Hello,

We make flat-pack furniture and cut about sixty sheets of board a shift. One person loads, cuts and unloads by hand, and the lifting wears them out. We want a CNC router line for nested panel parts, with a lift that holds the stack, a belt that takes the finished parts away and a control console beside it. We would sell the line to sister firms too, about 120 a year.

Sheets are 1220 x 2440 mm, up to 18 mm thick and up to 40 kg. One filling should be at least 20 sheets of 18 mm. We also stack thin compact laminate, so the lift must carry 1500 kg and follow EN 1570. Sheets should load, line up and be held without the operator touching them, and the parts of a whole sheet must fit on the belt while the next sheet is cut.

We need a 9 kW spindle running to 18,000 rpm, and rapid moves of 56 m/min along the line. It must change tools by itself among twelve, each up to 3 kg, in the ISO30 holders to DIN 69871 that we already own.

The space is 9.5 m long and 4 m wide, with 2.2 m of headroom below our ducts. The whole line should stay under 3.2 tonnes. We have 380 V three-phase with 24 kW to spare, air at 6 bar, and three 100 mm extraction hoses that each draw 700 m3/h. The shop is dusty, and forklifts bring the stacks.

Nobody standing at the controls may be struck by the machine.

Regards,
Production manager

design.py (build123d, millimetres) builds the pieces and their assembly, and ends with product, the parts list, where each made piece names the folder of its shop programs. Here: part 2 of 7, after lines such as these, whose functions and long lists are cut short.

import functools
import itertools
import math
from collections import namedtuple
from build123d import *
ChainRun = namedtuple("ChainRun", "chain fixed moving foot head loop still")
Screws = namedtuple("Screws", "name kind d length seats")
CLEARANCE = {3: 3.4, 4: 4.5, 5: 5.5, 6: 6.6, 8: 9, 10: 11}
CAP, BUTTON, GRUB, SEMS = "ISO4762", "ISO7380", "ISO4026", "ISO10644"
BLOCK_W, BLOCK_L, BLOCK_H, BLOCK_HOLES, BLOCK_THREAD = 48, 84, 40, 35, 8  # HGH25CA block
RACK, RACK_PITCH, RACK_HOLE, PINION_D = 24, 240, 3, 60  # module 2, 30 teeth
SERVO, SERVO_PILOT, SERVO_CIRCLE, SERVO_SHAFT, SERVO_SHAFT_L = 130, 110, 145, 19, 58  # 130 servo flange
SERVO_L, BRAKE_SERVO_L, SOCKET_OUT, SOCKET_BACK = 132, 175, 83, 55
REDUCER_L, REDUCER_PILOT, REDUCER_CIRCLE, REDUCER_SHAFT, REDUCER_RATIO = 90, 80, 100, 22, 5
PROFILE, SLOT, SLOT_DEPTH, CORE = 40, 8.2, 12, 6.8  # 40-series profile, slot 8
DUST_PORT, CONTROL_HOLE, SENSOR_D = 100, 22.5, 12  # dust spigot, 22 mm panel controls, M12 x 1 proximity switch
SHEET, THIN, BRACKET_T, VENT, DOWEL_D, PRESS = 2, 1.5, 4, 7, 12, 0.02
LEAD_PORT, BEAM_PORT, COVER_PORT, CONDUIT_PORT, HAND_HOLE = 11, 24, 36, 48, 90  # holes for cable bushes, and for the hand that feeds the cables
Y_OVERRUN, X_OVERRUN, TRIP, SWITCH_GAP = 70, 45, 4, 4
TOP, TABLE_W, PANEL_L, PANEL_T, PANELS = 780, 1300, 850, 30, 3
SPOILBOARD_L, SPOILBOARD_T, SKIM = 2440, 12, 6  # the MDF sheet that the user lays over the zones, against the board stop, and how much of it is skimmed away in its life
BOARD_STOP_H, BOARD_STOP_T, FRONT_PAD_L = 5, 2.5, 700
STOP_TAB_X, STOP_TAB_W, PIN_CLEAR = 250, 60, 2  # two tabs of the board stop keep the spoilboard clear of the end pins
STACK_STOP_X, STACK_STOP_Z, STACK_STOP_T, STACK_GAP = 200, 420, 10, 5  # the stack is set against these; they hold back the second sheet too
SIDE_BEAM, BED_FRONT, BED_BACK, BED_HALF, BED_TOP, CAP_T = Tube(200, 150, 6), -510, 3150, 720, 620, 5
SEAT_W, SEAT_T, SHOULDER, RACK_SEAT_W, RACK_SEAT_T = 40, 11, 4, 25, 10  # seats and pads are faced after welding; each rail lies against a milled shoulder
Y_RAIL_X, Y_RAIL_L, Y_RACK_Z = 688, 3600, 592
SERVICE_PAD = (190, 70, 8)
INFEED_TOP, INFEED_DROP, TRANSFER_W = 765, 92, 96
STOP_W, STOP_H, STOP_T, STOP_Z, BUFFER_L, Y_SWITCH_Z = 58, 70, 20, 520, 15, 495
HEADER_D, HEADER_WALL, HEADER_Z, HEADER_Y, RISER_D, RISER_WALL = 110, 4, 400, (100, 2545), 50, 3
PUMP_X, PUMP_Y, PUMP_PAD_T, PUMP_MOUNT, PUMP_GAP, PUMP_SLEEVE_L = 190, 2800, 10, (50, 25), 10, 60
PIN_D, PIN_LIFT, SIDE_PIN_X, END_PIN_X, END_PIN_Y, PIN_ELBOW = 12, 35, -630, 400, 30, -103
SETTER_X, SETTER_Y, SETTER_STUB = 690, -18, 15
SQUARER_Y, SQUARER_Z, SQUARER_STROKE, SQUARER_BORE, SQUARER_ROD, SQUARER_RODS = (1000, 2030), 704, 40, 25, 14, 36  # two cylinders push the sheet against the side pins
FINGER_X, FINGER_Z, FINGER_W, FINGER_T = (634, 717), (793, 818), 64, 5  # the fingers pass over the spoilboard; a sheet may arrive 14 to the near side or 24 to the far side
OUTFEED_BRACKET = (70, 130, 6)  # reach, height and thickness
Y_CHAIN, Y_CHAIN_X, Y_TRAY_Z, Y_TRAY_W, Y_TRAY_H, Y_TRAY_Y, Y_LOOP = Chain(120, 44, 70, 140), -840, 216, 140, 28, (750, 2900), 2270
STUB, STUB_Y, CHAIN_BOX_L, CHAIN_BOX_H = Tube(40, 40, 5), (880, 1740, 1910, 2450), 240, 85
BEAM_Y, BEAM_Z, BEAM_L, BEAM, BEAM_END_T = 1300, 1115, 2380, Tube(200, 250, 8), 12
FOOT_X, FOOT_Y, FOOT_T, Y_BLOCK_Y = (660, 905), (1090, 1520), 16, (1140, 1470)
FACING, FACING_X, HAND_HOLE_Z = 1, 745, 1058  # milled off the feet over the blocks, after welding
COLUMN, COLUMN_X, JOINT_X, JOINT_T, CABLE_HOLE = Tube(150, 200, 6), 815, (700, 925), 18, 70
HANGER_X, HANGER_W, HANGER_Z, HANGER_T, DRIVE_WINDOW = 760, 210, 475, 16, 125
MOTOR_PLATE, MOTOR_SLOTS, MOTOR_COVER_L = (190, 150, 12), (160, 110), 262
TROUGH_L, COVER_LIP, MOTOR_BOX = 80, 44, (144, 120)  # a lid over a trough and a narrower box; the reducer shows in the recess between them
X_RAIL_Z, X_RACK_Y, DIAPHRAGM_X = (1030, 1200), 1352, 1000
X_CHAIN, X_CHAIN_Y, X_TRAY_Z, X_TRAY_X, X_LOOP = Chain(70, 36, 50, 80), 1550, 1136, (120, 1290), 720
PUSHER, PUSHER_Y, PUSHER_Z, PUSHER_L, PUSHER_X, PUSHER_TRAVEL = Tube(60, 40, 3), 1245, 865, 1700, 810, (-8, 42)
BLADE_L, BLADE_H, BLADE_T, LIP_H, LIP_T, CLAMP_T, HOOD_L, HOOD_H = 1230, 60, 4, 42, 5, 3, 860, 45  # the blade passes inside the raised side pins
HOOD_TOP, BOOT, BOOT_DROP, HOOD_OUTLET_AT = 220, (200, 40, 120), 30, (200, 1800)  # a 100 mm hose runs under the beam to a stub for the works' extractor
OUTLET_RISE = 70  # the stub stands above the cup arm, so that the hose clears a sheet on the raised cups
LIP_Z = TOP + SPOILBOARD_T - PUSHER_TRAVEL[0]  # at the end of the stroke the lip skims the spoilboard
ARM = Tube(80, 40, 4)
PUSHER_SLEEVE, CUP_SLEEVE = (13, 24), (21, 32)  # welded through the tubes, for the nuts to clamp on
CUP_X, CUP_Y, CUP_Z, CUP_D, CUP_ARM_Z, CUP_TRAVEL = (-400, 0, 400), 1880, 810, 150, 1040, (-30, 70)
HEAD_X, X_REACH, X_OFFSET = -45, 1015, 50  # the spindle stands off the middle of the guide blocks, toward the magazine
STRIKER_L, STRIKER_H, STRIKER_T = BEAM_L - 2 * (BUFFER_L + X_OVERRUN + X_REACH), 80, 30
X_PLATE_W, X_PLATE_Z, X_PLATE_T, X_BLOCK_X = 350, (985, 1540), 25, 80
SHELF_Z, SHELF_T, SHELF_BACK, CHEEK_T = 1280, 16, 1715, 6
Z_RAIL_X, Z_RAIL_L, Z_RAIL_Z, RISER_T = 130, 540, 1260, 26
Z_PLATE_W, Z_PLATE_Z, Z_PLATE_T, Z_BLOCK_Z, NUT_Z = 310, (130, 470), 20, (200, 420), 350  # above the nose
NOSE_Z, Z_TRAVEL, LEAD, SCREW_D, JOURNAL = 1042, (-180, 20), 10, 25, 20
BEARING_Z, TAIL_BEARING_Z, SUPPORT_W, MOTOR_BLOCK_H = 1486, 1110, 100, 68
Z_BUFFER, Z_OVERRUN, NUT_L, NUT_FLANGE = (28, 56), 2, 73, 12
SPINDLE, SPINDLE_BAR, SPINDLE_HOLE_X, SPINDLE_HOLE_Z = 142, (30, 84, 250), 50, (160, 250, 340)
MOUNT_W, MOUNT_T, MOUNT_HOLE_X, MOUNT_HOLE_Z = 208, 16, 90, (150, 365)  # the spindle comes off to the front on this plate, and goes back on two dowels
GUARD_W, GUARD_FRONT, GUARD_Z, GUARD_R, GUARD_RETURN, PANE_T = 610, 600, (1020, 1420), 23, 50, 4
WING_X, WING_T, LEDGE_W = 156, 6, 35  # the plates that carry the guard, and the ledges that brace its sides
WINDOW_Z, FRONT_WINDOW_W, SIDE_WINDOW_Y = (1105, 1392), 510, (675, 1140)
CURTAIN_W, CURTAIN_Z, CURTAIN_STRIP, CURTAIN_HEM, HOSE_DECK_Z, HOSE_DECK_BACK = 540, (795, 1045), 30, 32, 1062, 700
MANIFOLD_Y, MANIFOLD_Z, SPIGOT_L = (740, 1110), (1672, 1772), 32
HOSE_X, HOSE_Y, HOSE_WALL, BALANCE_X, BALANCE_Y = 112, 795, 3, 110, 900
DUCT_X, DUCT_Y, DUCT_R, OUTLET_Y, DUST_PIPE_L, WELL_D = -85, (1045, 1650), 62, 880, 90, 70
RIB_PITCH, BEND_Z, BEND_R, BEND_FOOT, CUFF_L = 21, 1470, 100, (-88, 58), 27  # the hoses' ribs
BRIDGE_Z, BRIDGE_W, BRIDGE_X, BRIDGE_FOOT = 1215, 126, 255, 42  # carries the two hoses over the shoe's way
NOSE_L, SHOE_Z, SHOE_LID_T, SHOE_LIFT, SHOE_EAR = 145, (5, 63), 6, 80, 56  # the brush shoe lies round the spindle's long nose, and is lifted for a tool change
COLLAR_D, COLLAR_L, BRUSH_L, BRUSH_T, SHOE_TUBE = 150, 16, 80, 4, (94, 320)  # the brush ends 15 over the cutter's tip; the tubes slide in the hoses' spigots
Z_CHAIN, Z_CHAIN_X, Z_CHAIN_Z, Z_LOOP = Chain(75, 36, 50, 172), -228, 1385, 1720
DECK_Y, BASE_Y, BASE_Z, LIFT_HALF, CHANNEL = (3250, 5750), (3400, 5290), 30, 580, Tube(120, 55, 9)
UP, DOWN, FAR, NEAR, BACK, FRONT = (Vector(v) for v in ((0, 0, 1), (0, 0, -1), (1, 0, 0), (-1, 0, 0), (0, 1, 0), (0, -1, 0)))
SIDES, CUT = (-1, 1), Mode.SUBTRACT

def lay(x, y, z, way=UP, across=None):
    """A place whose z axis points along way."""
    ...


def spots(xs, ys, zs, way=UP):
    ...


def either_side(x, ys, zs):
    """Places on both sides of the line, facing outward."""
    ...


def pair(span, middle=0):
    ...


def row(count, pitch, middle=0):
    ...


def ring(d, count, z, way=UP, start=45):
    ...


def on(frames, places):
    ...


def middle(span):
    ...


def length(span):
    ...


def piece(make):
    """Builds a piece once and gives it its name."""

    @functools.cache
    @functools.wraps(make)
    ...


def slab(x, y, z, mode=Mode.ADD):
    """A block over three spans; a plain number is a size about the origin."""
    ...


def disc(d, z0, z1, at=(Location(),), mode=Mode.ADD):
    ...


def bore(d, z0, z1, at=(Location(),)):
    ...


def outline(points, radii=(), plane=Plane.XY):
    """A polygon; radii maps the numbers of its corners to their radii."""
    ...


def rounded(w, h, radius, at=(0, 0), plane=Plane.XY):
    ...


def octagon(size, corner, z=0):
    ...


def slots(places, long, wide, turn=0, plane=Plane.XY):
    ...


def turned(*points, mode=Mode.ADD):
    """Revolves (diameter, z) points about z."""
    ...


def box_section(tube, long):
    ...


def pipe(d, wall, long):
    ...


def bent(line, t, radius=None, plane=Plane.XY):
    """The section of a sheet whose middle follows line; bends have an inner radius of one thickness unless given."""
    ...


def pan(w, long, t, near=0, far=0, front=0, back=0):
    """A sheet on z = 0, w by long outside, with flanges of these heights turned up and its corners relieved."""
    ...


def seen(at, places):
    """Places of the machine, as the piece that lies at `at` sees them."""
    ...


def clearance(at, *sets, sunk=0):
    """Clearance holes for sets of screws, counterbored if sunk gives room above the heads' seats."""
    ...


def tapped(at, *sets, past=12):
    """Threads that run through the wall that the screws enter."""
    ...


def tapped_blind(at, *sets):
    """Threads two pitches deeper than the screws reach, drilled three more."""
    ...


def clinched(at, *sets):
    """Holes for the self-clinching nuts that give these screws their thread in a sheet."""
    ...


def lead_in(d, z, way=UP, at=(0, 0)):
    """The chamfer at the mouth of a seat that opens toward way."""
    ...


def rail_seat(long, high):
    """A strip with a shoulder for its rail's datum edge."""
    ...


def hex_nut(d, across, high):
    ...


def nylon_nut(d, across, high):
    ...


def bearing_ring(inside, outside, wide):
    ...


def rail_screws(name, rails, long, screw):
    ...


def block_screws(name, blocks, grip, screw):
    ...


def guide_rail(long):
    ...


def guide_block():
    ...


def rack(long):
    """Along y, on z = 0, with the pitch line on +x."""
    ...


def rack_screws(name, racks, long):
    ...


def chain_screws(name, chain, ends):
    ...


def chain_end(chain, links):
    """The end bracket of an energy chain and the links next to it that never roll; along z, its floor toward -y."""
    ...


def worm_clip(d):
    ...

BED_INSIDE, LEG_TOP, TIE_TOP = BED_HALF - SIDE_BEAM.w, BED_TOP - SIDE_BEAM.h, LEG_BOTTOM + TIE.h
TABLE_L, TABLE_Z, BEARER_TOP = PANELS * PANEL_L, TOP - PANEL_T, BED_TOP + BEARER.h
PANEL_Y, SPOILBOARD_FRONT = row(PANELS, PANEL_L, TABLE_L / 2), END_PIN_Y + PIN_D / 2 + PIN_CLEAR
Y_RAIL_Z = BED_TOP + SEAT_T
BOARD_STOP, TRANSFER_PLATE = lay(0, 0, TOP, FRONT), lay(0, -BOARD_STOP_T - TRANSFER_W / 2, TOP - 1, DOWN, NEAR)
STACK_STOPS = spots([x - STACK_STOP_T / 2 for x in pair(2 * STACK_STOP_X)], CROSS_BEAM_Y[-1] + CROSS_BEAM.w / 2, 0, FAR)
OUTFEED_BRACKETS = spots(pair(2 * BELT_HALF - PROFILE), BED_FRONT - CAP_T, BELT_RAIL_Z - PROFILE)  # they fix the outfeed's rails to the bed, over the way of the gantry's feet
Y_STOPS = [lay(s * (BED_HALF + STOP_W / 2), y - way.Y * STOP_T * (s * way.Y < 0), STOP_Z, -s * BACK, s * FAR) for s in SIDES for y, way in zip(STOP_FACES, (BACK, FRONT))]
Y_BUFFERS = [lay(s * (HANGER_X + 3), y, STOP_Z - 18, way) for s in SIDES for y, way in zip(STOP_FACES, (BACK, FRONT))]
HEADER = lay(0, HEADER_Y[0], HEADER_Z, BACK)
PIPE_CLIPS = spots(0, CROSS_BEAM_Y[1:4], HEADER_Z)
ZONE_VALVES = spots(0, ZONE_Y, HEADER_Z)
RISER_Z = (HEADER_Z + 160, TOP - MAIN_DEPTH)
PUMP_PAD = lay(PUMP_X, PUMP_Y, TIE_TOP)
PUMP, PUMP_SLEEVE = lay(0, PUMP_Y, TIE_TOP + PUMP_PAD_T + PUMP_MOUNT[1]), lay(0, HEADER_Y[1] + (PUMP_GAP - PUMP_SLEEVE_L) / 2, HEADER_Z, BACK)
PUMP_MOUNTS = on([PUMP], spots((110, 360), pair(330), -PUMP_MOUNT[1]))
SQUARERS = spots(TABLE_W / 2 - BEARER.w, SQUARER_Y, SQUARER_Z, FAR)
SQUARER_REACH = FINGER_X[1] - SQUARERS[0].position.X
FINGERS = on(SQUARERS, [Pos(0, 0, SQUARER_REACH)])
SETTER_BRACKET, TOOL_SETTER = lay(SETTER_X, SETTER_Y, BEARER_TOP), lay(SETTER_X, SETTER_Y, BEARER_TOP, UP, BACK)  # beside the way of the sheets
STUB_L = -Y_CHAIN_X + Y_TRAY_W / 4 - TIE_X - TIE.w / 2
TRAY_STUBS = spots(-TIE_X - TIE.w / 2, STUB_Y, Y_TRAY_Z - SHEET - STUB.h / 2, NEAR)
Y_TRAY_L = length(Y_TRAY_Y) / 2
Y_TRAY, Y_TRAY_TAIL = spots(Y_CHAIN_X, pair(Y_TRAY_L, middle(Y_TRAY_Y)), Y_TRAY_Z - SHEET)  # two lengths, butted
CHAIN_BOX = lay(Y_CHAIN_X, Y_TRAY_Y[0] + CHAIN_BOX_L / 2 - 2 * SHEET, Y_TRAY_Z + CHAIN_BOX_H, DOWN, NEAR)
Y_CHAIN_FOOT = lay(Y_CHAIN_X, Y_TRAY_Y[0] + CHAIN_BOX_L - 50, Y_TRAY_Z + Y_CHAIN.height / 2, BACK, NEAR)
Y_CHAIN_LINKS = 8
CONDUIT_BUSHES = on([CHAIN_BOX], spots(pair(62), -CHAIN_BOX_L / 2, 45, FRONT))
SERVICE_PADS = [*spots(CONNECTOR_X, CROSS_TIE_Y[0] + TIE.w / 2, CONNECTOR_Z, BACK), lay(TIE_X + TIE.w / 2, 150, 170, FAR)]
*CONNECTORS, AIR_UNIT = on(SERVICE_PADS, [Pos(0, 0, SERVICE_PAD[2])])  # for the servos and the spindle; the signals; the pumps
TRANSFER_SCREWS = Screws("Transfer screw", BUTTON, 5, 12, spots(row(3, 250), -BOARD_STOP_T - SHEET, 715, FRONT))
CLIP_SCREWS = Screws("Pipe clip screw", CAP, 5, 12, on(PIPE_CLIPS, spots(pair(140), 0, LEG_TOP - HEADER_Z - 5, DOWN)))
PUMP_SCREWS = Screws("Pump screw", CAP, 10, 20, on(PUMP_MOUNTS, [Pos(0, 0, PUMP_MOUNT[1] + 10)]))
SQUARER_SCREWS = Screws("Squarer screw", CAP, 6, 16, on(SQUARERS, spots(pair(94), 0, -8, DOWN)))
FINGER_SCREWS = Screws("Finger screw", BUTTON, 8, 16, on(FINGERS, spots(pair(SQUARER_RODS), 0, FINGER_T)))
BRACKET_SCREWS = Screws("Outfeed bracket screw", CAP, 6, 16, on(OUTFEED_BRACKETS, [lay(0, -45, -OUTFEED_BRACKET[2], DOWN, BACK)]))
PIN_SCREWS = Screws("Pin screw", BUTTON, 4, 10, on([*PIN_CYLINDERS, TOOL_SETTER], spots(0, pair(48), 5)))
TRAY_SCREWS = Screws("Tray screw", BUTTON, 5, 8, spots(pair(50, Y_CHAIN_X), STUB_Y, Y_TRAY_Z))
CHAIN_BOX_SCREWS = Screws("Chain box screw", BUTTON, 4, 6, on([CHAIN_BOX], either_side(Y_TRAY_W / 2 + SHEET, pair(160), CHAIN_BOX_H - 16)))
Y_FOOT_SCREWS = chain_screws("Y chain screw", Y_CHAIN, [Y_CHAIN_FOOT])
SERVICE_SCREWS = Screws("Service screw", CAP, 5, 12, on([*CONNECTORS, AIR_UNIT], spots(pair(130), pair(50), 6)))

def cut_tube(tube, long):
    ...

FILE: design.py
@piece
def make_ball_unit():
    with BuildPart() as part:
        turned((0, -14), (8, -14), (8, 0), (36, 0), (36, 7), (26, 12), (15, 12), (9, 15.5), (0, 17))
    return part.part


@piece
def make_ball_unit_nut():
    return hex_nut(8, 13, 6.8)


@piece
def make_transfer_plate():
    with BuildPart() as part:
        pan(TABLE_W, TRANSFER_W, SHEET, back=76)
        for s in SIDES:
            slab((s * 300, s * TABLE_W), 2 * TRANSFER_W, (28, 80), CUT)
        extrude(slots([(x, 0) for x in row(24, 30)], 56, 6, 90), SHEET, mode=CUT)
        clearance(TRANSFER_PLATE, TRANSFER_SCREWS)
    return part.part


@piece
def make_board_stop():
    t, edge, high = BOARD_STOP_T, -2, BOARD_STOP_H - BOARD_STOP_T / 2
    right = [(300, -77), (300, 2 - PANEL_T), (TABLE_W / 2, 2 - PANEL_T), (TABLE_W / 2, edge)]
    with BuildPart() as part:
        extrude(outline(right + [(-x, y) for x, y in right[::-1]], {1: 6, 6: 6}), t)
        for x in pair(2 * STOP_TAB_X):
            extrude(bent([(edge, t / 2), (high, t / 2), (high, -SPOILBOARD_FRONT)], t, plane=Plane.YZ.offset(x)), STOP_TAB_W / 2, both=True)
        clearance(BOARD_STOP, TRANSFER_SCREWS)
    return part.part


@piece
def make_stack_stop():
    reach = DECK_Y[0] - STACK_GAP - STACK_STOPS[0].position.Y
    with BuildPart() as part:
        extrude(outline([(0, LEG_TOP + 12), (reach - 30, STACK_STOP_Z), (reach, STACK_STOP_Z), (reach, TOP), (reach - 40, TOP), (0, BED_TOP - 12)], {1: 10, 2: 5, 3: 5, 4: 10}), STACK_STOP_T)
    return part.part


@piece
def make_outfeed_bracket():
    reach, high, t = OUTFEED_BRACKET
    with BuildPart() as part:
        extrude(bent([(-t / 2, -high), (-t / 2, -t / 2), (-reach, -t / 2)], t, plane=Plane.YZ), PROFILE / 2, both=True)
        clearance(OUTFEED_BRACKETS[0], BRACKET_SCREWS)
    return part.part


@piece
def make_y_stop():
    with BuildPart() as part:
        slab(STOP_W, STOP_H, (0, STOP_T))
        bore(8, -30, 30, seen(Y_STOPS[0], Y_BUFFERS[:1]))
    return part.part


@piece
def make_vacuum_header():
    with BuildPart() as part:
        pipe(HEADER_D, HEADER_WALL, length(HEADER_Y))
        bore(RISER_D, 0, HEADER_D, seen(HEADER, ZONE_VALVES))
    return part.part


@piece
def make_header_cap():
    with BuildPart() as part:
        disc(HEADER_D + 10, -5, 35)
        bore(HEADER_D + 0.2, 0, 35)
    return part.part


@piece
def make_pipe_clip():
    with BuildPart() as part:
        disc(HEADER_D + 8, -15, 15, [lay(0, 0, 0, BACK)])
        slab(30, 30, (0, LEG_TOP - HEADER_Z))
        slab(160, 30, (LEG_TOP - HEADER_Z - 5, LEG_TOP - HEADER_Z))
        bore(HEADER_D, -15, 15, [lay(0, 0, 0, BACK)])
        clearance(PIPE_CLIPS[0], CLIP_SCREWS)
    return part.part


@piece
def make_zone_valve():
    with BuildPart() as part:
        turned((0, 30), (74, 30), (74, 80), (90, 90), (90, 140), (64, 150), (64, 190), (0, 190))
        slab((40, 130), 56, (88, 142))  # actuator
        for z in (66, 146):  # union nuts: the body comes out between them
            extrude(octagon(92, 27, z), 18)
        bore(HEADER_D + 0.2, -60, 60, [lay(0, 0, 0, BACK)])
        bore(RISER_D - 2 * RISER_WALL, 0, 190)
        bore(RISER_D, RISER_Z[0] - HEADER_Z, 190)  # the riser is only pushed in, through a sealing ring
    return part.part


@piece
def make_vacuum_riser():
    with BuildPart() as part:
        pipe(RISER_D, RISER_WALL, length(RISER_Z))
    return part.part


@piece
def make_pump_pad():
    with BuildPart() as part:
        extrude(rounded(420, 380, 15), PUMP_PAD_T)
        bore(10, -PUMP_PAD_T, 0, seen(PUMP_PAD, PUMP_MOUNTS))
    return part.part


@piece
def make_pump_mount():
    d, high = PUMP_MOUNT
    with BuildPart() as part:
        turned((0, -10), (10, -10), (10, 0), (d, 0), (d, high), (10, high), (10, high - 12), (0, high - 12))
    return part.part


@piece
def make_pump_sleeve():
    return bearing_ring(HEADER_D, HEADER_D + 10, PUMP_SLEEVE_L)


@piece
def make_sleeve_clip():
    return worm_clip(HEADER_D + 10)


@piece
def make_vacuum_pump():
    shaft, inlet = [lay(0, 0, 230, FAR)], [lay(0, HEADER_Y[1] - PUMP_Y, HEADER_Z - PUMP.position.Z, BACK)]
    with BuildPart() as part:
        slab((80, 390), 360, (0, 10))
        slab((130, 340), 160, (0, 130))
        disc(440, -75, 75, shaft)
        disc(265, 75, 420, shaft)
        slab((200, 320), 120, (300, 420))
        disc(HEADER_D, PUMP_GAP, 145, inlet)
        bore(HEADER_D - 2 * HEADER_WALL, 0, 115, inlet)
        clearance(PUMP, PUMP_SCREWS)
    return part.part


@piece
def make_pin_cylinder():
    with BuildPart() as part:
        slab(30, 62, (0, 5))
        disc(24, -95, 0)
        disc(14, PIN_ELBOW - 6, -95)  # swivel elbow: the air line is pushed on before the cylinder goes into its hole
        bore(20, -75, -22)
        bore(PIN_D + 0.1, -30, 5)
        bore(CLEARANCE[4], 0, 5, spots(0, pair(48), 0))
    return part.part


@piece
def make_locating_pin():
    top = TOP - BEARER_TOP - 2
    with BuildPart() as part:
        turned((0, -73), (19.9, -73), (19.9, -59), (PIN_D, -59), (PIN_D, top - 1), (PIN_D - 2, top), (0, top))
    return part.part


@piece
def make_squarer_cylinder():
    with BuildPart() as part:
        slab(108, 36, (-8, 0))
        extrude(rounded(76, 36, 4), -100)
        extrude(slots([(0, 0)], SQUARER_RODS + SQUARER_BORE, SQUARER_BORE, plane=Plane.XY.offset(-36)), -SQUARER_STROKE - 12, mode=CUT)
        bore(SQUARER_ROD + 0.1, -36, 0, spots(pair(SQUARER_RODS), 0, 0))
        clearance(SQUARERS[0], SQUARER_SCREWS)
    return part.part


@piece
def make_squarer_rod():
    with BuildPart() as part:
        extrude(slots([(0, 0)], SQUARER_RODS + SQUARER_BORE - 0.1, SQUARER_BORE - 0.1, plane=Plane.XY.offset(-36)), -12)
        disc(SQUARER_ROD, -36, SQUARER_REACH, spots(pair(SQUARER_RODS), 0, 0))
        tapped(SQUARERS[0], FINGER_SCREWS, past=4)
    return part.part


@piece
def make_squarer_finger():
    t, (low, top) = FINGER_T, (z - SQUARER_Z for z in FINGER_Z)
    tip = t / 2 - length(FINGER_X)
    with BuildPart() as part:
        extrude(bent([(-12, t / 2), (top - t / 2, t / 2), (top - t / 2, tip), (low, tip)], t, plane=Plane.YZ), FINGER_W / 2, both=True)
        clearance(FINGERS[0], FINGER_SCREWS)
    return part.part


@piece
def make_setter_bracket():
    with BuildPart() as part:
        extrude(rounded(130, -2 * SETTER_Y, 4, (-30, 0), Plane.XY.offset(-6)), 6)
        bore(21, -6, 0)
        tapped(SETTER_BRACKET, PIN_SCREWS)
    return part.part


@piece
def make_tool_setter():
    top = TOP + SPOILBOARD_T + 2 - BEARER_TOP
    with BuildPart() as part:
        slab(30, 62, (0, 5))
        turned((0, -SETTER_STUB), (20, -SETTER_STUB), (20, 0), (28, 0), (28, top - 8), (20, top - 6), (20, top), (0, top))
        bore(CLEARANCE[4], 0, 5, spots(0, pair(48), 0))
    return part.part


@piece
def make_tray_stub():
    with BuildPart() as part:
        box_section(STUB, STUB_L)
        tapped(TRAY_STUBS[0], TRAY_SCREWS)
    return part.part


@piece
def make_y_chain_tray():
    with BuildPart() as part:
        pan(Y_TRAY_W, Y_TRAY_L, SHEET, Y_TRAY_H, Y_TRAY_H)
        clearance(Y_TRAY, TRAY_SCREWS, Y_FOOT_SCREWS)
        clinched(Y_TRAY, CHAIN_BOX_SCREWS)
    return part.part


@piece
def make_y_tray_tail():
    with BuildPart() as part:
        pan(Y_TRAY_W, Y_TRAY_L, SHEET, Y_TRAY_H, Y_TRAY_H)
        clearance(Y_TRAY_TAIL, TRAY_SCREWS)
    return part.part


@piece
def make_chain_box():
    with BuildPart() as part:
        pan(Y_TRAY_W + 2 * SHEET, CHAIN_BOX_L, SHEET, CHAIN_BOX_H - 4, CHAIN_BOX_H - 4, CHAIN_BOX_H - 4, 30)
        clearance(CHAIN_BOX, CHAIN_BOX_SCREWS)
        bore(CONDUIT_PORT, -5, 5, seen(CHAIN_BOX, CONDUIT_BUSHES))
    return part.part


@piece
def make_y_chain_foot():
    return chain_end(Y_CHAIN, Y_CHAIN_LINKS)


@piece
def make_chain_nut():
    return nylon_nut(6, 10, 7)


@piece
def make_service_pad():
    with BuildPart() as part:
        slab(*SERVICE_PAD[:2], (0, SERVICE_PAD[2]))
        tapped(SERVICE_PADS[0], SERVICE_SCREWS, EARTH_SCREWS)
    return part.part


@piece
def make_base_connector():
    with BuildPart() as part:
        slab(146, 66, (0, 6))
        extrude(rounded(116, 60, 8), 75)
        clearance(CONNECTORS[0], SERVICE_SCREWS)
    return part.part


@piece
def make_air_unit():
    with BuildPart() as part:
        slab(146, 66, (0, 6))
        slab(110, 44, (0, 56))
        disc(42, -95, 70, spots(pair(56), 0, 32, BACK))
        clearance(AIR_UNIT, SERVICE_SCREWS)
    return part.part


# ---------------------------------------------------------------- Gantry
FOOT_Z = Y_RAIL_Z + BLOCK_H - FACING
FOOT_TOP, BEAM_BOTTOM, BEAM_TOP = FOOT_Z + FOOT_T, BEAM_Z - BEAM.h / 2, BEAM_Z + BEAM.h / 2
BEAM_MIDDLE, BEAM_BACK, BEAM_END = BEAM_Y + BEAM.w / 2, BEAM_Y + BEAM.w, BEAM_L / 2 + BEAM_END_T
HANGER_Y, MESH = FOOT_Y[0] + HANGER_W / 2, RACK / 2 - 2 + PINION_D / 2

Y_BLOCKS = spots(pair(2 * Y_RAIL_X), Y_BLOCK_Y, Y_RAIL_Z)
NEAR_FOOT, FAR_FOOT = spots(pair(2 * middle(FOOT_X)), middle(FOOT_Y), FOOT_Z)
HANGERS = spots([-HANGER_X - HANGER_T, HANGER_X], HANGER_Y, HANGER_Z, FAR)
COLUMNS = spots(pair(2 * COLUMN_X), BEAM_MIDDLE, FOOT_TOP)
FOOT_BUSHES = on(COLUMNS, [lay(0, 0, -FOOT_T, DOWN)])
COLUMN_HEADS = [lay(s * COLUMN_X, BEAM_MIDDLE, BEAM_BOTTOM - 2 * JOINT_T, UP, s * FAR) for s in SIDES]
BEAM_PADS = on(COLUMN_HEADS, [Pos(0, 0, JOINT_T)])
JOINT_DOWELS = on(COLUMN_HEADS, spots(JOINT_X[0] + 20 - COLUMN_X, pair(70), JOINT_T - 15))
GANTRY_BEAM = lay(-BEAM_L / 2, BEAM_MIDDLE, BEAM_Z, FAR)
BEAM_ENDS = spots([-BEAM_END, BEAM_L / 2], BEAM_MIDDLE, BEAM_Z, FAR)
DIAPHRAGMS = spots([-DIAPHRAGM_X - 6, DIAPHRAGM_X], BEAM_MIDDLE, BEAM_Z, FAR)
X_RAIL_SEATS = [lay(0, BEAM_Y, z, FRONT, UP) for z in X_RAIL_Z]
X_RAILS = on(X_RAIL_SEATS, [Pos(0, 0, SEAT_T)])
X_RACK = lay(0, X_RACK_Y, BEAM_TOP + RACK_SEAT_T, UP, BACK)
X_RACK_SEAT = X_RACK * Pos(-RACK_HOLE, 0, -RACK_SEAT_T)
X_BUFFERS = [lay(s * BEAM_L / 2, BEAM_Y - 34, BEAM_Z, -s * FAR) for s in SIDES]
X_SWITCH_PROUD = SEAT_T + BLOCK_H - STRIKER_T - SWITCH_GAP
X_SWITCHES = spots(pair(2 * (X_REACH + TRIP) + STRIKER_L + SENSOR_D), BEAM_Y - X_SWITCH_PROUD, BEAM_Z, BACK)
X_SWITCH_NUTS = on(X_SWITCHES, [lay(0, 0, X_SWITCH_PROUD, DOWN)])
BEAM_PLUGS = spots(pair(2 * COLUMN_X), BEAM_BACK, HAND_HOLE_Z, BACK)
BACK_BUSH = lay(X_TRAY_X[0] - 75, BEAM_BACK, X_TRAY_Z + 22, BACK)
X_TRAY_W = 2 * (X_CHAIN_Y - BEAM_BACK)
X_TRAY = lay(middle(X_TRAY_X), X_CHAIN_Y, X_TRAY_Z - SHEET)
X_CHAIN_FOOT = lay(X_TRAY_X[0] + 10, X_CHAIN_Y, X_TRAY_Z + X_CHAIN.height / 2, FAR)
Y_CHAIN_TOP = Y_TRAY_Z + Y_CHAIN.height / 2 + 2 * Y_CHAIN.radius
Y_CHAIN_HEAD = lay(Y_CHAIN_X, BEAM_MIDDLE + 40, Y_CHAIN_TOP, BACK, NEAR)
CHAIN_HANGER = lay(-FOOT_X[1], BEAM_MIDDLE + 60, Y_CHAIN_TOP - Y_CHAIN.height / 2)
OILER, VALVE_BANK = lay(-830, BEAM_BACK, 1180, BACK, NEAR), lay(-230, BEAM_BACK, 1150, BACK, NEAR)

# One drive serves each gantry foot and the carriage: z runs from the reducer's face toward the servo.
DRIVES = either_side(HANGER_X + HANGER_T + MOTOR_PLATE[2], HANGER_Y, Y_RACK_Z - MESH) + [lay(HEAD_X, X_RACK_Y + MESH, SHELF_Z + SHELF_T + MOTOR_PLATE[2])]
AXIS_SERVOS = [at * Pos(0, 0, REDUCER_L) * Rot(0, 0, turn) for at, turn in zip(DRIVES, (-90, 90, 90))]
SERVO_SOCKETS = on(AXIS_SERVOS, [Pos(SOCKET_OUT, 0, SERVO_L - SOCKET_BACK)])
MOTOR_COVERS = [lay(s * HANGER_X, HANGER_Y, HANGER_Z - 2 * SHEET, UP, s * FAR) for s in SIDES]
COVER_HEIGHT, COVER_LID_X = FOOT_Z - HANGER_Z, (HANGER_T + 4, MOTOR_COVER_L)
COVER_LIDS = on(MOTOR_COVERS, [lay(middle(COVER_LID_X), 0, COVER_HEIGHT, DOWN)])
MOTOR_BOX_Z = (Y_RACK_Z - MESH - MOTOR_BOX[0] / 2, COVER_LIDS[0].position.Z - 2 * SHEET)
MOTOR_BOXES = [lay(s * (HANGER_X + MOTOR_COVER_L - SHEET), HANGER_Y, middle(MOTOR_BOX_Z), -s * FAR, -s * BACK) for s in SIDES]
COVER_BUSHES = [lay(at.position.X, HANGER_Y + MOTOR_BOX[0] / 2, at.position.Z, BACK) for at in SERVO_SOCKETS[:2]]

PUSHER_BAR = lay(-PUSHER_L / 2, PUSHER_Y, PUSHER_Z, FAR)
PUSHER_CAPS = either_side(PUSHER_L / 2, PUSHER_Y, PUSHER_Z)
PUSHER_CYLINDERS = spots(pair(2 * PUSHER_X), PUSHER_Y, FOOT_TOP)
PUSHER_NUTS = spots(pair(2 * PUSHER_X), PUSHER_Y, PUSHER_Z + PUSHER.h / 2)
PUSHER_SLEEVES = on(PUSHER_NUTS, [Pos(0, 0, -PUSHER.h)])
BLADE = lay(0, PUSHER_Y + PUSHER.w / 2 + BLADE_T, PUSHER_Z + 8 - BLADE_H / 2, FRONT)  # behind the bar, which draws off the dust that the lip heaps up
LIP = lay(0, BLADE.position.Y - BLADE_T, LIP_Z + LIP_H / 2, FRONT)
LIP_CLAMP = lay(0, LIP.position.Y - LIP_T, LIP_Z + LIP_H - 12, FRONT)
HOOD = lay(0, PUSHER_Y, PUSHER_Z + PUSHER.h / 2, FRONT)
HOOD_DEPTH = PUSHER.w - 20
HOOD_FRONT, HOOD_BACK = HOOD * Pos(0, 0, HOOD_DEPTH / 2), HOOD * Pos(0, 0, -HOOD_DEPTH / 2 - SHEET)
HOOD_BOOT = lay(0, HOOD_BACK.position.Y, HOOD.position.Z + BOOT[1] / 2 + 4, BACK)
OUTLET_PLATE = lay(*HOOD_OUTLET_AT, CUP_ARM_Z + ARM.h / 2 + OUTLET_RISE)
HOOD_OUTLET = OUTLET_PLATE * Pos(0, 0, -SPIGOT_L)
HOOD_SPIGOTS = [HOOD_BOOT * Pos(0, BOOT_DROP, BOOT[2]) * Rot(0, 0, 90), OUTLET_PLATE * lay(0, 0, 0, DOWN)]

HOSE_CUFFS = on(HOOD_SPIGOTS, [Pos(0, 0, SPIGOT_L - CUFF_L)])

CUP_PLATES = [lay(x, BEAM_BACK, CUP_ARM_Z + 15, BACK, NEAR) for x in CUP_X]
CUP_ARMS = spots(CUP_X, BEAM_BACK + 10, CUP_ARM_Z, BACK)
CUP_CYLINDERS = spots(CUP_X, CUP_Y, CUP_ARM_Z + ARM.h / 2)
CUP_NUTS, CUP_SLEEVES = on(CUP_CYLINDERS, [lay(0, 0, -ARM.h, DOWN)]), on(CUP_CYLINDERS, [Pos(0, 0, -ARM.h)])
CUPS = spots(CUP_X, CUP_Y, CUP_Z)
CUP_BARREL, CUP_ROD_TOP, STROKE_NUT_L = 215, 1505, 195
CUP_ROD_TIP, CUP_ROD_END = (z - CUP_CYLINDERS[0].position.Z for z in (CUP_Z + 30, CUP_ROD_TOP - 10))

Y_BLOCK_SCREWS = block_screws("Y block screw", Y_BLOCKS, 9, 16)
JOINT_SCREWS = Screws("Beam screw", CAP, 10, 35, on(COLUMN_HEADS, spots([JOINT_X[0] + 20 - COLUMN_X, JOINT_X[1] - 17 - COLUMN_X], row(3, 70), 0, DOWN)))
X_RAIL_SCREWS = rail_screws("X rail screw", X_RAILS, BEAM_L, 20)
X_RACK_SCREWS = rack_screws("X rack screw", [X_RACK], BEAM_L)
X_TRAY_SCREWS = Screws("X tray screw", BUTTON, 6, 12, spots(row(3, 400, 700), BEAM_BACK + SHEET, X_TRAY_Z + 55, BACK))
X_FOOT_SCREWS = chain_screws("X chain screw", X_CHAIN, [X_CHAIN_FOOT])
HANGER_SCREWS = Screws("Chain hanger screw", CAP, 6, 16, spots(-FOOT_X[1] - BRACKET_T, pair(36, CHAIN_HANGER.position.Y), FOOT_Z + FOOT_T / 2, NEAR))
Y_HEAD_SCREWS = chain_screws("Y chain head screw", Y_CHAIN, [Y_CHAIN_HEAD])
FITTING_SCREWS = Screws("Fitting screw", CAP, 6, 16, on([OILER, VALVE_BANK], spots(pair(170), pair(40), 6)))
REDUCER_SCREWS = Screws("Reducer screw", CAP, 8, 25, on(DRIVES, ring(REDUCER_CIRCLE, 4, -MOTOR_PLATE[2], DOWN)))
MOTOR_PLATE_SCREWS = Screws("Motor plate screw", SEMS, 8, 25, on(DRIVES, spots(pair(MOTOR_SLOTS[0]), pair(MOTOR_SLOTS[1]), 0)))
SERVO_SCREWS = Screws("Servo screw", CAP, 8, 25, on(AXIS_SERVOS, ring(SERVO_CIRCLE, 4, 12)))
HUB_SCREWS = Screws("Hub clamp screw", CAP, 5, 16, on(DRIVES, spots(15, 7, 70, BACK)))
PINION_SCREWS = Screws("Pinion screw", GRUB, 6, 8, on(DRIVES, spots(-REDUCER_SHAFT / 2 - 8, 0, -28, NEAR)))
COVER_SCREWS = Screws("Motor cover screw", BUTTON, 5, 10, on(MOTOR_COVERS, [lay(HANGER_T / 2, s * (HANGER_W / 2 + SHEET), z, s * BACK) for s in SIDES for z in (55, 140)]))
PUSHER_SCREWS = Screws("Pusher screw", CAP, 6, 20, on(PUSHER_CYLINDERS, spots(pair(72), pair(36), 8)))
LIP_SCREWS = Screws("Lip screw", BUTTON, 4, 12, on([LIP_CLAMP], spots(row(7, 200), 0, CLAMP_T)))
CUP_SCREWS = Screws("Cup arm screw", CAP, 8, 20, on(CUP_PLATES, spots(pair(108), pair(60), 10)))


@piece
def make_y_block():
    return guide_block()


def gantry_foot(at, side):
    with BuildPart() as part:
        extrude(rounded(length(FOOT_X), length(FOOT_Y), 8), FOOT_T)
        slab((side * (FACING_X - middle(FOOT_X)), -side * length(FOOT_X)), length(FOOT_Y), (0, FACING), CUT)
        clearance(at, Y_BLOCK_SCREWS, sunk=FOOT_T)
        tapped(at, PUSHER_SCREWS)
        tapped_blind(at, HANGER_SCREWS)
        bore(CABLE_HOLE, -FOOT_T, 1, seen(at, COLUMNS))
    return part.part


@piece
def make_near_foot():
    return gantry_foot(NEAR_FOOT, -1)


@piece
def make_far_foot():
    return gantry_foot(FAR_FOOT, 1)


@piece
def make_drive_hanger():
    with BuildPart() as part:
        slab(HANGER_W, (0, FOOT_Z - HANGER_Z), (0, HANGER_T))
        bore(DRIVE_WINDOW, -40, 0, seen(HANGERS[1], DRIVES[1:2]))
        tapped(HANGERS[1], MOTOR_PLATE_SCREWS)
        tapped_blind(HANGERS[1], COVER_SCREWS)
    return part.part


@piece
def make_gantry_column():
    return cut_tube(COLUMN, BEAM_BOTTOM - 2 * JOINT_T - FOOT_TOP)


def joint_plate(at, holes):
    with BuildPart() as part:
        extrude(rounded(length(JOINT_X), BEAM.w - 4, 6, (middle(JOINT_X) - COLUMN_X, 0)), JOINT_T)
        bore(CABLE_HOLE, 0, JOINT_T)
        bore(DOWEL_D, -JOINT_T, 2 * JOINT_T, seen(at, JOINT_DOWELS))
        holes(at, JOINT_SCREWS)
    return part.part


@piece
def make_column_head():
    return joint_plate(COLUMN_HEADS[1], clearance)


@piece
def make_beam_pad():
    return joint_plate(BEAM_PADS[1], tapped)


@piece
def make_dowel():
    with BuildPart() as part:
        turned((0, 0), (DOWEL_D - 1.6, 0), (DOWEL_D, 0.8), (DOWEL_D, 29.2), (DOWEL_D - 1.6, 30), (0, 30))
    return part.part


@piece
def make_gantry_beam():
    with BuildPart() as part:
        box_section(BEAM, BEAM_L)
        bore(CABLE_HOLE, 0, 40, seen(GANTRY_BEAM, BEAM_PADS))
        bore(CABLE_HOLE, -12, 1, seen(GANTRY_BEAM, [BACK_BUSH]))
        bore(HAND_HOLE, -12, 1, seen(GANTRY_BEAM, BEAM_PLUGS))
        bore(SENSOR_D, 0, 50, seen(GANTRY_BEAM, X_SWITCHES))
        tapped(GANTRY_BEAM, X_TRAY_SCREWS, FITTING_SCREWS, CUP_SCREWS, EARTH_SCREWS)
    return part.part


@piece
def make_diaphragm():
    with BuildPart() as part:
        slab(BEAM.w - 2 * BEAM.wall - 0.1, BEAM.h - 2 * BEAM.wall - 0.1, (0, 6))
        chamfer(part.edges().filter_by(Axis.Z), 15)
        bore(110, 0, 6)
    return part.part


@piece
def make_beam_end():
    with BuildPart() as part:
        extrude(rounded(BEAM.w, BEAM.h, 8), BEAM_END_T)
        extrude(rounded(BEAM.w + 46, 110, 8, (-23, 0)), BEAM_END_T)  # the stop, between the rails
        bore(8, -20, 0, seen(BEAM_ENDS[1], X_BUFFERS[1:]))
        bore(30, 0, BEAM_END_T, [Pos(35, 0)])  # magazine cable
        tapped(BEAM_ENDS[1], ROOT_SCREWS)
    return part.part


@piece
def make_x_rail_seat():
    with BuildPart() as part:
        rail_seat(BEAM_L, SEAT_T)
        tapped(X_RAIL_SEATS[0], X_RAIL_SCREWS)
    return part.part


@piece
def make_x_rack_seat():
    with BuildPart() as part:
        slab(RACK_SEAT_W, BEAM_L, (0, RACK_SEAT_T))
        tapped(X_RACK_SEAT, X_RACK_SCREWS)
    return part.part


@piece
def make_x_rail():
    return guide_rail(BEAM_L)


@piece
def make_x_rack():
    return rack(BEAM_L)


@piece
def make_x_chain_tray():
    with BuildPart() as part:
        pan(length(X_TRAY_X), X_TRAY_W, SHEET, front=75, back=40)
        clearance(X_TRAY, X_TRAY_SCREWS, X_FOOT_SCREWS)
    return part.part


@piece
def make_x_chain_foot():
    return chain_end(X_CHAIN, 1)


@piece
def make_y_chain_head():
    return chain_end(Y_CHAIN, 0)


@piece
def make_chain_hanger():
    t = BRACKET_T
    with BuildPart() as part:
        extrude(bent([(-t / 2, FOOT_TOP - CHAIN_HANGER.position.Z), (-t / 2, -t / 2), (Y_CHAIN.width + 5, -t / 2)], t, plane=Plane.XZ), 30, both=True)
        clearance(CHAIN_HANGER, HANGER_SCREWS, Y_HEAD_SCREWS)
    return part.part


@piece
def make_oiler():
    with BuildPart() as part:
        slab(190, 60, (0, 6))
        extrude(rounded(150, 140, 12, (0, 5)), 75)
        clearance(OILER, FITTING_SCREWS)
    return part.part


@piece
def make_valve_bank():
    with BuildPart() as part:
        slab(190, 60, (0, 6))
        slab(150, 60, (0, 22))
        for x in row(6, 25):
            slab(pair(22, x), 110, (22, 55))
        clearance(VALVE_BANK, FITTING_SCREWS)
    return part.part


@piece
def make_motor_plate():
    w, h, t = MOTOR_PLATE
    with BuildPart() as part:
        extrude(rounded(w, h, 6), -t)
        bore(REDUCER_PILOT + 0.1, -t, 0)
        lead_in(REDUCER_PILOT + 0.1, 0)
        clearance(DRIVES[0], REDUCER_SCREWS)
        extrude(slots([(x, y) for x in pair(MOTOR_SLOTS[0]) for y in pair(MOTOR_SLOTS[1])], 15, CLEARANCE[8], 90), -t, mode=CUT)
    return part.part


@piece
def make_reducer():
    with BuildPart() as part:
        turned((0, -5), (REDUCER_PILOT - 1, -5), (REDUCER_PILOT, -4.5), (REDUCER_PILOT, 0), (115, 0), (115, 62), (0, 62))
        extrude(octagon(SERVO, 6, 62), REDUCER_L - 62)
        turned((0, -5), (REDUCER_SHAFT + 0.1, -5), (REDUCER_SHAFT + 0.1, 10), (60, 10), (60, REDUCER_L - 6), (SERVO_PILOT + 0.1, REDUCER_L - 6), (SERVO_PILOT + 0.1, REDUCER_L), (0, REDUCER_L), mode=CUT)
        tapped(DRIVES[0], REDUCER_SCREWS, SERVO_SCREWS, past=4)
        bore(11, 0, SERVO, seen(DRIVES[0], HUB_SCREWS.seats[:1]))
    return part.part


@piece
def make_reducer_output():
    with BuildPart() as part:
        turned((0, -57), (REDUCER_SHAFT - 2, -57), (REDUCER_SHAFT, -56), (REDUCER_SHAFT, 10.1), (59.8, 10.1), (59.8, 24), (0, 24))
        slab((0, REDUCER_SHAFT / 2 + 2.5), 6, (-54, -22))  # 6 x 6 key, supplied fitted
    return part.part


@piece
def make_reducer_input():
    with BuildPart() as part:
        turned((0, 24.1), (59.8, 24.1), (59.8, 50), (46, 50), (46, 80), (0, 80))
        bore(SERVO_SHAFT, REDUCER_L - SERVO_SHAFT_L - 2, 80)
        slab((0, 30), 1.5, (58, 80), CUT)
        bore(5, -25, -7, seen(DRIVES[0], HUB_SCREWS.seats[:1]))
        clearance(DRIVES[0], HUB_SCREWS._replace(length=7), sunk=20)
    return part.part


@piece
def make_pinion():
    with BuildPart() as part:
        turned((0, -57), (PINION_D - 0.4, -57), (PINION_D - 0.4, -34), (42, -34), (42, -20), (0, -20))
        bore(REDUCER_SHAFT, -57, -20)
        slab((0, REDUCER_SHAFT / 2 + 2.8), 6, (-57, -20), CUT)
        bore(6, -9, 5, seen(DRIVES[0], PINION_SCREWS.seats[:1]))
    return part.part


def servo_case(long):
    with BuildPart() as part:
        disc(SERVO_PILOT, -5, 0)
        extrude(octagon(SERVO, 6), 12)
        extrude(octagon(SERVO, 40), long - 28)
        turned((0, 0), (96, 0), (96, long - 4), (88, long), (0, long))  # encoder
        slab((0, SOCKET_OUT), 34, pair(34, long - SOCKET_BACK))  # sockets
        bore(SERVO_SHAFT + 0.1, -5, 15)
        bore(62, 15, 85)
        bore(CLEARANCE[8], 0, 12, ring(SERVO_CIRCLE, 4, 0))
    return part.part


@piece
def make_axis_servo():
    return servo_case(SERVO_L)


def servo_rotor():
    with BuildPart() as part:
        turned((0, -SERVO_SHAFT_L), (SERVO_SHAFT - 2, -SERVO_SHAFT_L), (SERVO_SHAFT, 1 - SERVO_SHAFT_L), (SERVO_SHAFT, 15.1), (61, 15.1), (61, 84.9), (0, 84.9))
    return part.part


@piece
def make_axis_servo_rotor():
    return servo_rotor()


@piece
def make_motor_cover():
    half, high = (HANGER_W + SHEET) / 2, COVER_HEIGHT - 35
    with BuildPart() as part:
        extrude(bent([(-half, high), (-half, SHEET / 2), (half, SHEET / 2), (half, high)], SHEET, plane=Plane.YZ), TROUGH_L, dir=FAR)
        clearance(MOTOR_COVERS[0], COVER_SCREWS)
    return part.part


@piece
def make_motor_box():
    wide, deep = MOTOR_BOX
    with BuildPart() as part:
        pan(wide, length(MOTOR_BOX_Z), SHEET, deep, deep, deep)
        bore(COVER_PORT, -2 * wide, 1, seen(MOTOR_BOXES[0], COVER_BUSHES[:1]))  # under the lid, one wall passes the cable and the other cooling air
    return part.part


@piece
def make_motor_cover_lid():
    with BuildPart() as part:
        pan(length(COVER_LID_X), HANGER_W + 4 * SHEET, SHEET, far=COVER_LIP, front=COVER_LIP, back=COVER_LIP)
    return part.part


@piece
def make_pusher_bar():
    with BuildPart() as part:
        box_section(PUSHER, PUSHER_L)
        bore(PUSHER_SLEEVE[1], 0, PUSHER.h, seen(PUSHER_BAR, PUSHER_SLEEVES))
        bore(24, -PUSHER.h / 2, 0, seen(PUSHER_BAR, spots(row(18, 35), PUSHER_Y, HOOD.position.Z)))  # to the hood
        bore(24, 0, PUSHER.h / 2, seen(PUSHER_BAR, spots(row(17, 70), PUSHER_Y, PUSHER_Z - PUSHER.h / 2)))  # the inlets, over the table's whole width
    return part.part


@piece
def make_pusher_cap():
    with BuildPart() as part:
        extrude(rounded(PUSHER.w - 2, PUSHER.h - 2, 5), 3)
    return part.part


@piece
def make_pusher_sleeve():
    return bearing_ring(PUSHER_SLEEVE[0], PUSHER_SLEEVE[1] - 0.1, PUSHER.h)


@piece
def make_pusher_blade():
    with BuildPart() as part:
        slab(BLADE_L, BLADE_H, (0, BLADE_T))
        tapped(BLADE, LIP_SCREWS)
    return part.part


@piece
def make_pusher_lip():
    with BuildPart() as part:
        slab(BLADE_L, LIP_H, (0, LIP_T))
        extrude(slots([(at.position.X, at.position.Y + SKIM / 2) for at in seen(LIP, LIP_SCREWS.seats)], SKIM + 5, 5, 90), LIP_T, mode=CUT)  # it is set lower as the spoilboard is skimmed
    return part.part


@piece
def make_lip_clamp():
    with BuildPart() as part:
        slab(BLADE_L, 20, (0, CLAMP_T))
        clearance(LIP_CLAMP, LIP_SCREWS)
    return part.part


def hood_line():
    return [(-HOOD_L / 2, SHEET / 2), (20 - HOOD_L / 2, SHEET / 2), (-HOOD_TOP / 2, HOOD_H), (HOOD_TOP / 2, HOOD_H), (HOOD_L / 2 - 20, SHEET / 2), (HOOD_L / 2, SHEET / 2)]


@piece
def make_pusher_hood():
    with BuildPart() as part:
        extrude(bent(hood_line(), SHEET), HOOD_DEPTH / 2, both=True)
    return part.part


def hood_side(port):
    with BuildPart() as part:
        extrude(outline([(-HOOD_L / 2, 0), (-HOOD_L / 2, 4), (-HOOD_TOP / 2, HOOD_H + 3), (HOOD_TOP / 2, HOOD_H + 3), (HOOD_L / 2, 4), (HOOD_L / 2, 0)]), SHEET)
        if port:
            extrude(rounded(BOOT[0] - 2 * THIN, BOOT[1] - 2 * THIN, 4, (0, HOOD_BOOT.position.Z - HOOD.position.Z)), SHEET, mode=CUT)
    return part.part


@piece
def make_hood_front():
    return hood_side(False)


@piece
def make_hood_back():
    return hood_side(True)


@piece
def make_hood_boot():
    wide, high, long = BOOT
    with BuildPart() as part:
        for wall, mode in ((0, Mode.ADD), (THIN, CUT)):
            mouth = rounded(wide - 2 * wall, high - 2 * wall, 5.5 - wall, plane=Plane.XY.offset(15))
            with BuildSketch(Plane.XY.offset(long), mode=Mode.PRIVATE) as neck:
                with Locations((0, BOOT_DROP)):
                    Circle(DUST_PORT / 2 - wall)
            extrude(mouth, -15, mode=mode)
            loft([mouth, neck.sketch], mode=mode)
            disc(DUST_PORT - 2 * wall, long, long + SPIGOT_L, [Pos(0, BOOT_DROP)], mode)
    return part.part


@piece
def make_hose_cuff():
    return bearing_ring(DUST_PORT, DUST_PORT + 2 * HOSE_WALL, CUFF_L)


@piece
def make_outlet_plate():
    t, edge, leg = WING_T, DUST_PORT / 2 + 12, CUP_X[2] - ARM.w / 4 - HOOD_OUTLET_AT[0]
    neck = leg - 20
    with BuildPart() as part:
        extrude(outline([(-edge, -edge), (edge, -edge), (neck, -40), (neck, 40), (edge, edge), (-edge, edge)], {0: 40, 5: 40}), t)
        extrude(bent([(neck, t / 2), (leg, t / 2), (leg, -OUTLET_RISE)], t, 1.5 * t, Plane.XZ), 40, both=True)
        bore(DUST_PORT + 0.3, 0, WING_T)
    return part.part


@piece
def make_pusher_cylinder():
    with BuildPart() as part:
        slab(90, 56, (0, 8))
        extrude(octagon(56, 4), 22)
        extrude(octagon(54, 6), 114)
        extrude(octagon(60, 4, 114), 26)
        bore(40, 22, 114)
        bore(20.1, 114, 140)
        clearance(PUSHER_CYLINDERS[0], PUSHER_SCREWS)
    return part.part


@piece
def make_pusher_rod():
    seat = PUSHER_Z - PUSHER.h / 2 - FOOT_TOP
    with BuildPart() as part:
        turned((0, 30), (39.9, 30), (39.9, 72), (20, 72), (20, seat), (12, seat), (12, seat + PUSHER.h + 17), (0, seat + PUSHER.h + 17))
    return part.part


@piece
def make_pusher_nut():
    return nylon_nut(12, 18, 14.4)


@piece
def make_cup_plate():
    with BuildPart() as part:
        extrude(rounded(136, 90, 6), 10)
        clearance(CUP_PLATES[0], CUP_SCREWS)
    return part.part


@piece
def make_cup_arm():
    with BuildPart() as part:
        box_section(ARM, CUP_Y + 35 - BEAM_BACK - 10)
        bore(CUP_SLEEVE[1], 0, ARM.h, seen(CUP_ARMS[0], CUP_SLEEVES[:1]))
    return part.part


@piece
def make_cup_sleeve():
    return bearing_ring(CUP_SLEEVE[0], CUP_SLEEVE[1] - 0.1, ARM.h)


@piece
def make_cup_cylinder():
    with BuildPart() as part:
        disc(20, -ARM.h - 14, 0)
        extrude(octagon(48, 6), CUP_BARREL - 25)
        extrude(octagon(54, 4, CUP_BARREL - 25), 25)
        bore(12.1, -ARM.h - 14, CUP_BARREL)
        bore(32, 40, CUP_BARREL - 25)
    return part.part


@piece
def make_cup_rod():
    low, high = CUP_ROD_TIP, CUP_ROD_END
    with BuildPart() as part:
        turned((0, low), (12, low), (12, 72), (31.9, 72), (31.9, 118), (12, 118), (12, high), (0, high))
    return part.part


@piece
def make_stroke_nut():
    top = CUP_ROD_TOP - CUP_CYLINDERS[0].position.Z
    with BuildPart() as part:
        turned((12, top - STROKE_NUT_L), (24, top - STROKE_NUT_L), (24, top - 2), (20, top), (12, top))  # screwed down, it shortens the stroke
    return part.part


@piece
def make_cylinder_nut():
    return hex_nut(20, 30, 10)


@piece
def make_suction_cup():
    with BuildPart() as part:
        turned((CUP_D - 8, 0), (CUP_D, 0), (CUP_D, 3), (112, 20), (104, 28), (36, 30), (32, 52), (12, 52), (12, 26), (0, 26), (0, 14), (100, 14))
    return part.part


# ---------------------------------------------------------------- Carriage and Z slide
PLATE_BACK = BEAM_Y - SEAT_T - BLOCK_H
PLATE_FRONT = PLATE_BACK - X_PLATE_T
SLIDE_BACK = PLATE_FRONT - RISER_T - BLOCK_H
SLIDE_FRONT, SCREW_Y = SLIDE_BACK - Z_PLATE_T, (PLATE_FRONT + SLIDE_BACK) / 2
MOUNT_FRONT = SLIDE_FRONT - MOUNT_T
SPINDLE_Y, SHELF_TOP = MOUNT_FRONT - SPINDLE_BAR[1] - SPINDLE / 2, SHELF_Z + SHELF_T
HEAD_AT, SLIDE_AT = [Pos(HEAD_X, 0, 0)], [Pos(HEAD_X, 0, NOSE_Z)]

X_BLOCKS = [Pos(x, 0, 0) * at for x in pair(2 * X_BLOCK_X, HEAD_X - X_OFFSET) for at in X_RAILS]
X_PLATE = lay(HEAD_X, PLATE_BACK, X_PLATE_Z[0], FRONT)
STRIKER = lay(HEAD_X - X_OFFSET, PLATE_BACK, BEAM_Z, BACK, NEAR)
SHELF = lay(HEAD_X, PLATE_BACK, SHELF_Z)
CHEEKS = spots([HEAD_X - X_PLATE_W / 2 - CHEEK_T, HEAD_X + X_PLATE_W / 2], PLATE_FRONT, SHELF_Z, FAR)
Z_RISERS = spots(pair(2 * Z_RAIL_X, HEAD_X), PLATE_FRONT, Z_RAIL_Z, FRONT)
Z_RAILS = on(Z_RISERS, [Pos(0, 0, RISER_T)])
Z_BLOCKS = on(SLIDE_AT, spots(pair(2 * Z_RAIL_X), PLATE_FRONT - RISER_T, Z_BLOCK_Z, FRONT))
TOP_SUPPORT, TAIL_SUPPORT = spots(HEAD_X, SCREW_Y, (BEARING_Z, TAIL_BEARING_Z))
THRUST_BEARINGS = [TOP_SUPPORT, TOP_SUPPORT * Pos(0, 0, 12)]
BEARING_CAP = TOP_SUPPORT * Pos(0, 0, 24)
MOTOR_BLOCK = lay(HEAD_X, SCREW_Y, X_PLATE_Z[1])
Z_SERVO = MOTOR_BLOCK * Pos(0, 0, MOTOR_BLOCK_H) * Rot(0, 0, 90)
COUPLING = MOTOR_BLOCK * Pos(0, 0, MOTOR_BLOCK_H - SERVO_SHAFT_L - 2)
SUPPORT_DOWELS = on([TOP_SUPPORT, TAIL_SUPPORT], spots(pair(48), PLATE_FRONT - SCREW_Y, 3, FRONT))
BLOCK_DOWELS = spots(pair(108, HEAD_X), PLATE_FRONT + X_PLATE_T / 2, X_PLATE_Z[1])
BALL_NUT = lay(HEAD_X, SCREW_Y, NOSE_Z + NUT_Z)
Z_BUFFER_FACES = (BALL_NUT.position.Z + Z_TRAVEL[0] - NUT_L - Z_OVERRUN, BALL_NUT.position.Z + Z_TRAVEL[1] + NUT_FLANGE + 6 + Z_OVERRUN)
LOWER_BUFFER, UPPER_BUFFER = TAIL_SUPPORT * Pos(0, 0, 14), TOP_SUPPORT * lay(0, 0, -12, DOWN)
Z_SWITCH, Z_SWITCH_NUT = spots(HEAD_X + 60, (PLATE_FRONT - 3, PLATE_BACK), NOSE_Z + NUT_Z + Z_TRAVEL[1] - 10, BACK)
Z_PLATE = lay(HEAD_X, SLIDE_BACK, NOSE_Z + Z_PLATE_Z[0], FRONT)
SPINDLE_MOUNT = Z_PLATE * Pos(0, 0, Z_PLATE_T)
MOUNT_DOWELS = on(SLIDE_AT, spots(pair(2 * MOUNT_HOLE_X), SLIDE_FRONT, middle(MOUNT_HOLE_Z), FRONT))
SPINDLE_BARS = spots(pair(2 * SPINDLE_HOLE_X, HEAD_X), MOUNT_FRONT - SPINDLE_BAR[1] / 2, NOSE_Z + Z_PLATE_Z[0])
NOSE = lay(HEAD_X, SPINDLE_Y, NOSE_Z)
YOKE = NOSE * Pos(0, 0, Z_PLATE_Z[0] + SPINDLE_BAR[2])
YOKE_T = 8
BALANCERS = spots(pair(2 * BALANCE_X, HEAD_X), BALANCE_Y, MANIFOLD_Z[0] + SHEET)
BALANCER_NUTS = on(BALANCERS, [lay(0, 0, -SHEET, DOWN)])
YOKE_NUTS = spots(pair(2 * BALANCE_X, HEAD_X), BALANCE_Y, YOKE.position.Z, DOWN)
HEAD_VALVES = lay(HEAD_X - SPINDLE_HOLE_X - SPINDLE_BAR[0] / 2, SPINDLE_BARS[0].position.Y - 8, NOSE_Z + 295, NEAR)
Z_CHAIN_HEAD = lay(HEAD_X + Z_CHAIN_X, SLIDE_FRONT + Z_CHAIN.height / 2, Z_CHAIN_Z)
Z_CHAIN_FOOT = Z_CHAIN_HEAD * Pos(0, 2 * Z_CHAIN.radius, 0) * Rot(0, 0, 180)
Z_CHAIN_LINKS = 4
CHAIN_LUG = lay(HEAD_X + Z_CHAIN_X, SLIDE_FRONT, Z_CHAIN_Z, FRONT)
CHAIN_POST = lay(HEAD_X - X_PLATE_W / 2 - CHEEK_T, Z_CHAIN_FOOT.position.Y + Z_CHAIN.height / 2, SHELF_Z - 20)
X_CHAIN_HEAD = lay(HEAD_X, X_CHAIN_Y, SHELF_TOP + X_CHAIN.height / 2, FAR)
CHAINS = {
    "Y": ChainRun(Y_CHAIN, "frame", "gantry", Y_CHAIN_FOOT, Y_CHAIN_HEAD, Y_LOOP, (Y_CHAIN_LINKS, 0)),
    "X": ChainRun(X_CHAIN, "gantry", "carriage", X_CHAIN_FOOT, X_CHAIN_HEAD, X_LOOP, (1, 0)),
    "Z": ChainRun(Z_CHAIN, "carriage", "slide", Z_CHAIN_FOOT, Z_CHAIN_HEAD, Z_LOOP, (Z_CHAIN_LINKS, Z_CHAIN_LINKS)),
}
GUARD = lay(HEAD_X, GUARD_FRONT, GUARD_Z[0])
GUARD_INSIDE = GUARD_W / 2 - SHEET
GUARD_SIDES = spots([HEAD_X - GUARD_W / 2, HEAD_X + GUARD_INSIDE], GUARD_FRONT, GUARD_Z[0], FAR)
GUARD_WINGS = [lay(HEAD_X, PLATE_FRONT, middle(GUARD_Z), FRONT, s * FAR) for s in SIDES]
FRONT_PANE = lay(HEAD_X, GUARD_FRONT + SHEET, middle(WINDOW_Z), BACK)
SIDE_PANES = [lay(HEAD_X + s * GUARD_INSIDE, middle(SIDE_WINDOW_Y), middle(WINDOW_Z), -s * FAR) for s in SIDES]
CURTAIN_Y = GUARD_FRONT + GUARD_R + SHEET + 1 + CURTAIN_W / 2
CURTAIN = lay(HEAD_X, GUARD_FRONT + SHEET, CURTAIN_Z[0])
CURTAIN_SEATS = [lay(HEAD_X, GUARD_FRONT + SHEET, CURTAIN_Z[1], BACK, NEAR), *[lay(HEAD_X + s * GUARD_INSIDE, CURTAIN_Y, CURTAIN_Z[1], -s * FAR, -s * BACK) for s in SIDES]]
CURTAIN_CLAMPS = on(CURTAIN_SEATS, [Pos(0, -12, SHEET)])
HOSE_DECK = lay(HEAD_X, GUARD_FRONT + SHEET, HOSE_DECK_Z)
MANIFOLD = lay(HEAD_X, middle(MANIFOLD_Y), MANIFOLD_Z[1], DOWN, NEAR)
MANIFOLD_FLOOR = lay(HEAD_X, middle(MANIFOLD_Y), MANIFOLD_Z[0])
HOSE_BRIDGE = lay(HEAD_X, HOSE_Y, HOSE_DECK_Z + SHEET)
DECK_SPIGOTS = spots(pair(2 * HOSE_X, HEAD_X), HOSE_Y, BRIDGE_Z + SHEET)
FLOOR_SPIGOTS = spots(pair(2 * HOSE_X, HEAD_X), HOSE_Y, MANIFOLD_Z[0], DOWN)
ROOF_SPIGOT, DUST_OUTLET = lay(HEAD_X + DUCT_X, DUCT_Y[0], MANIFOLD_Z[1]), lay(HEAD_X, OUTLET_Y, MANIFOLD_Z[1])
SHOE_FLOOR, SHOE_BAND, SHOE_LID = on([NOSE], spots(0, 0, (SHOE_Z[0], SHOE_Z[0] + SHEET, SHOE_Z[1] - SHOE_LID_T)))
SHOE_PORTS = [(x, HOSE_Y - SPINDLE_Y) for x in pair(2 * HOSE_X)]
SHOE_TUBES, SHOE_COLLAR = [NOSE * Pos(*port, SHOE_Z[1]) for port in SHOE_PORTS], SHOE_FLOOR * Pos(0, 0, -COLLAR_L)
BRUSH_CLIP = SHOE_COLLAR * Pos(0, 0, 1) * Rot(0, 0, -90)
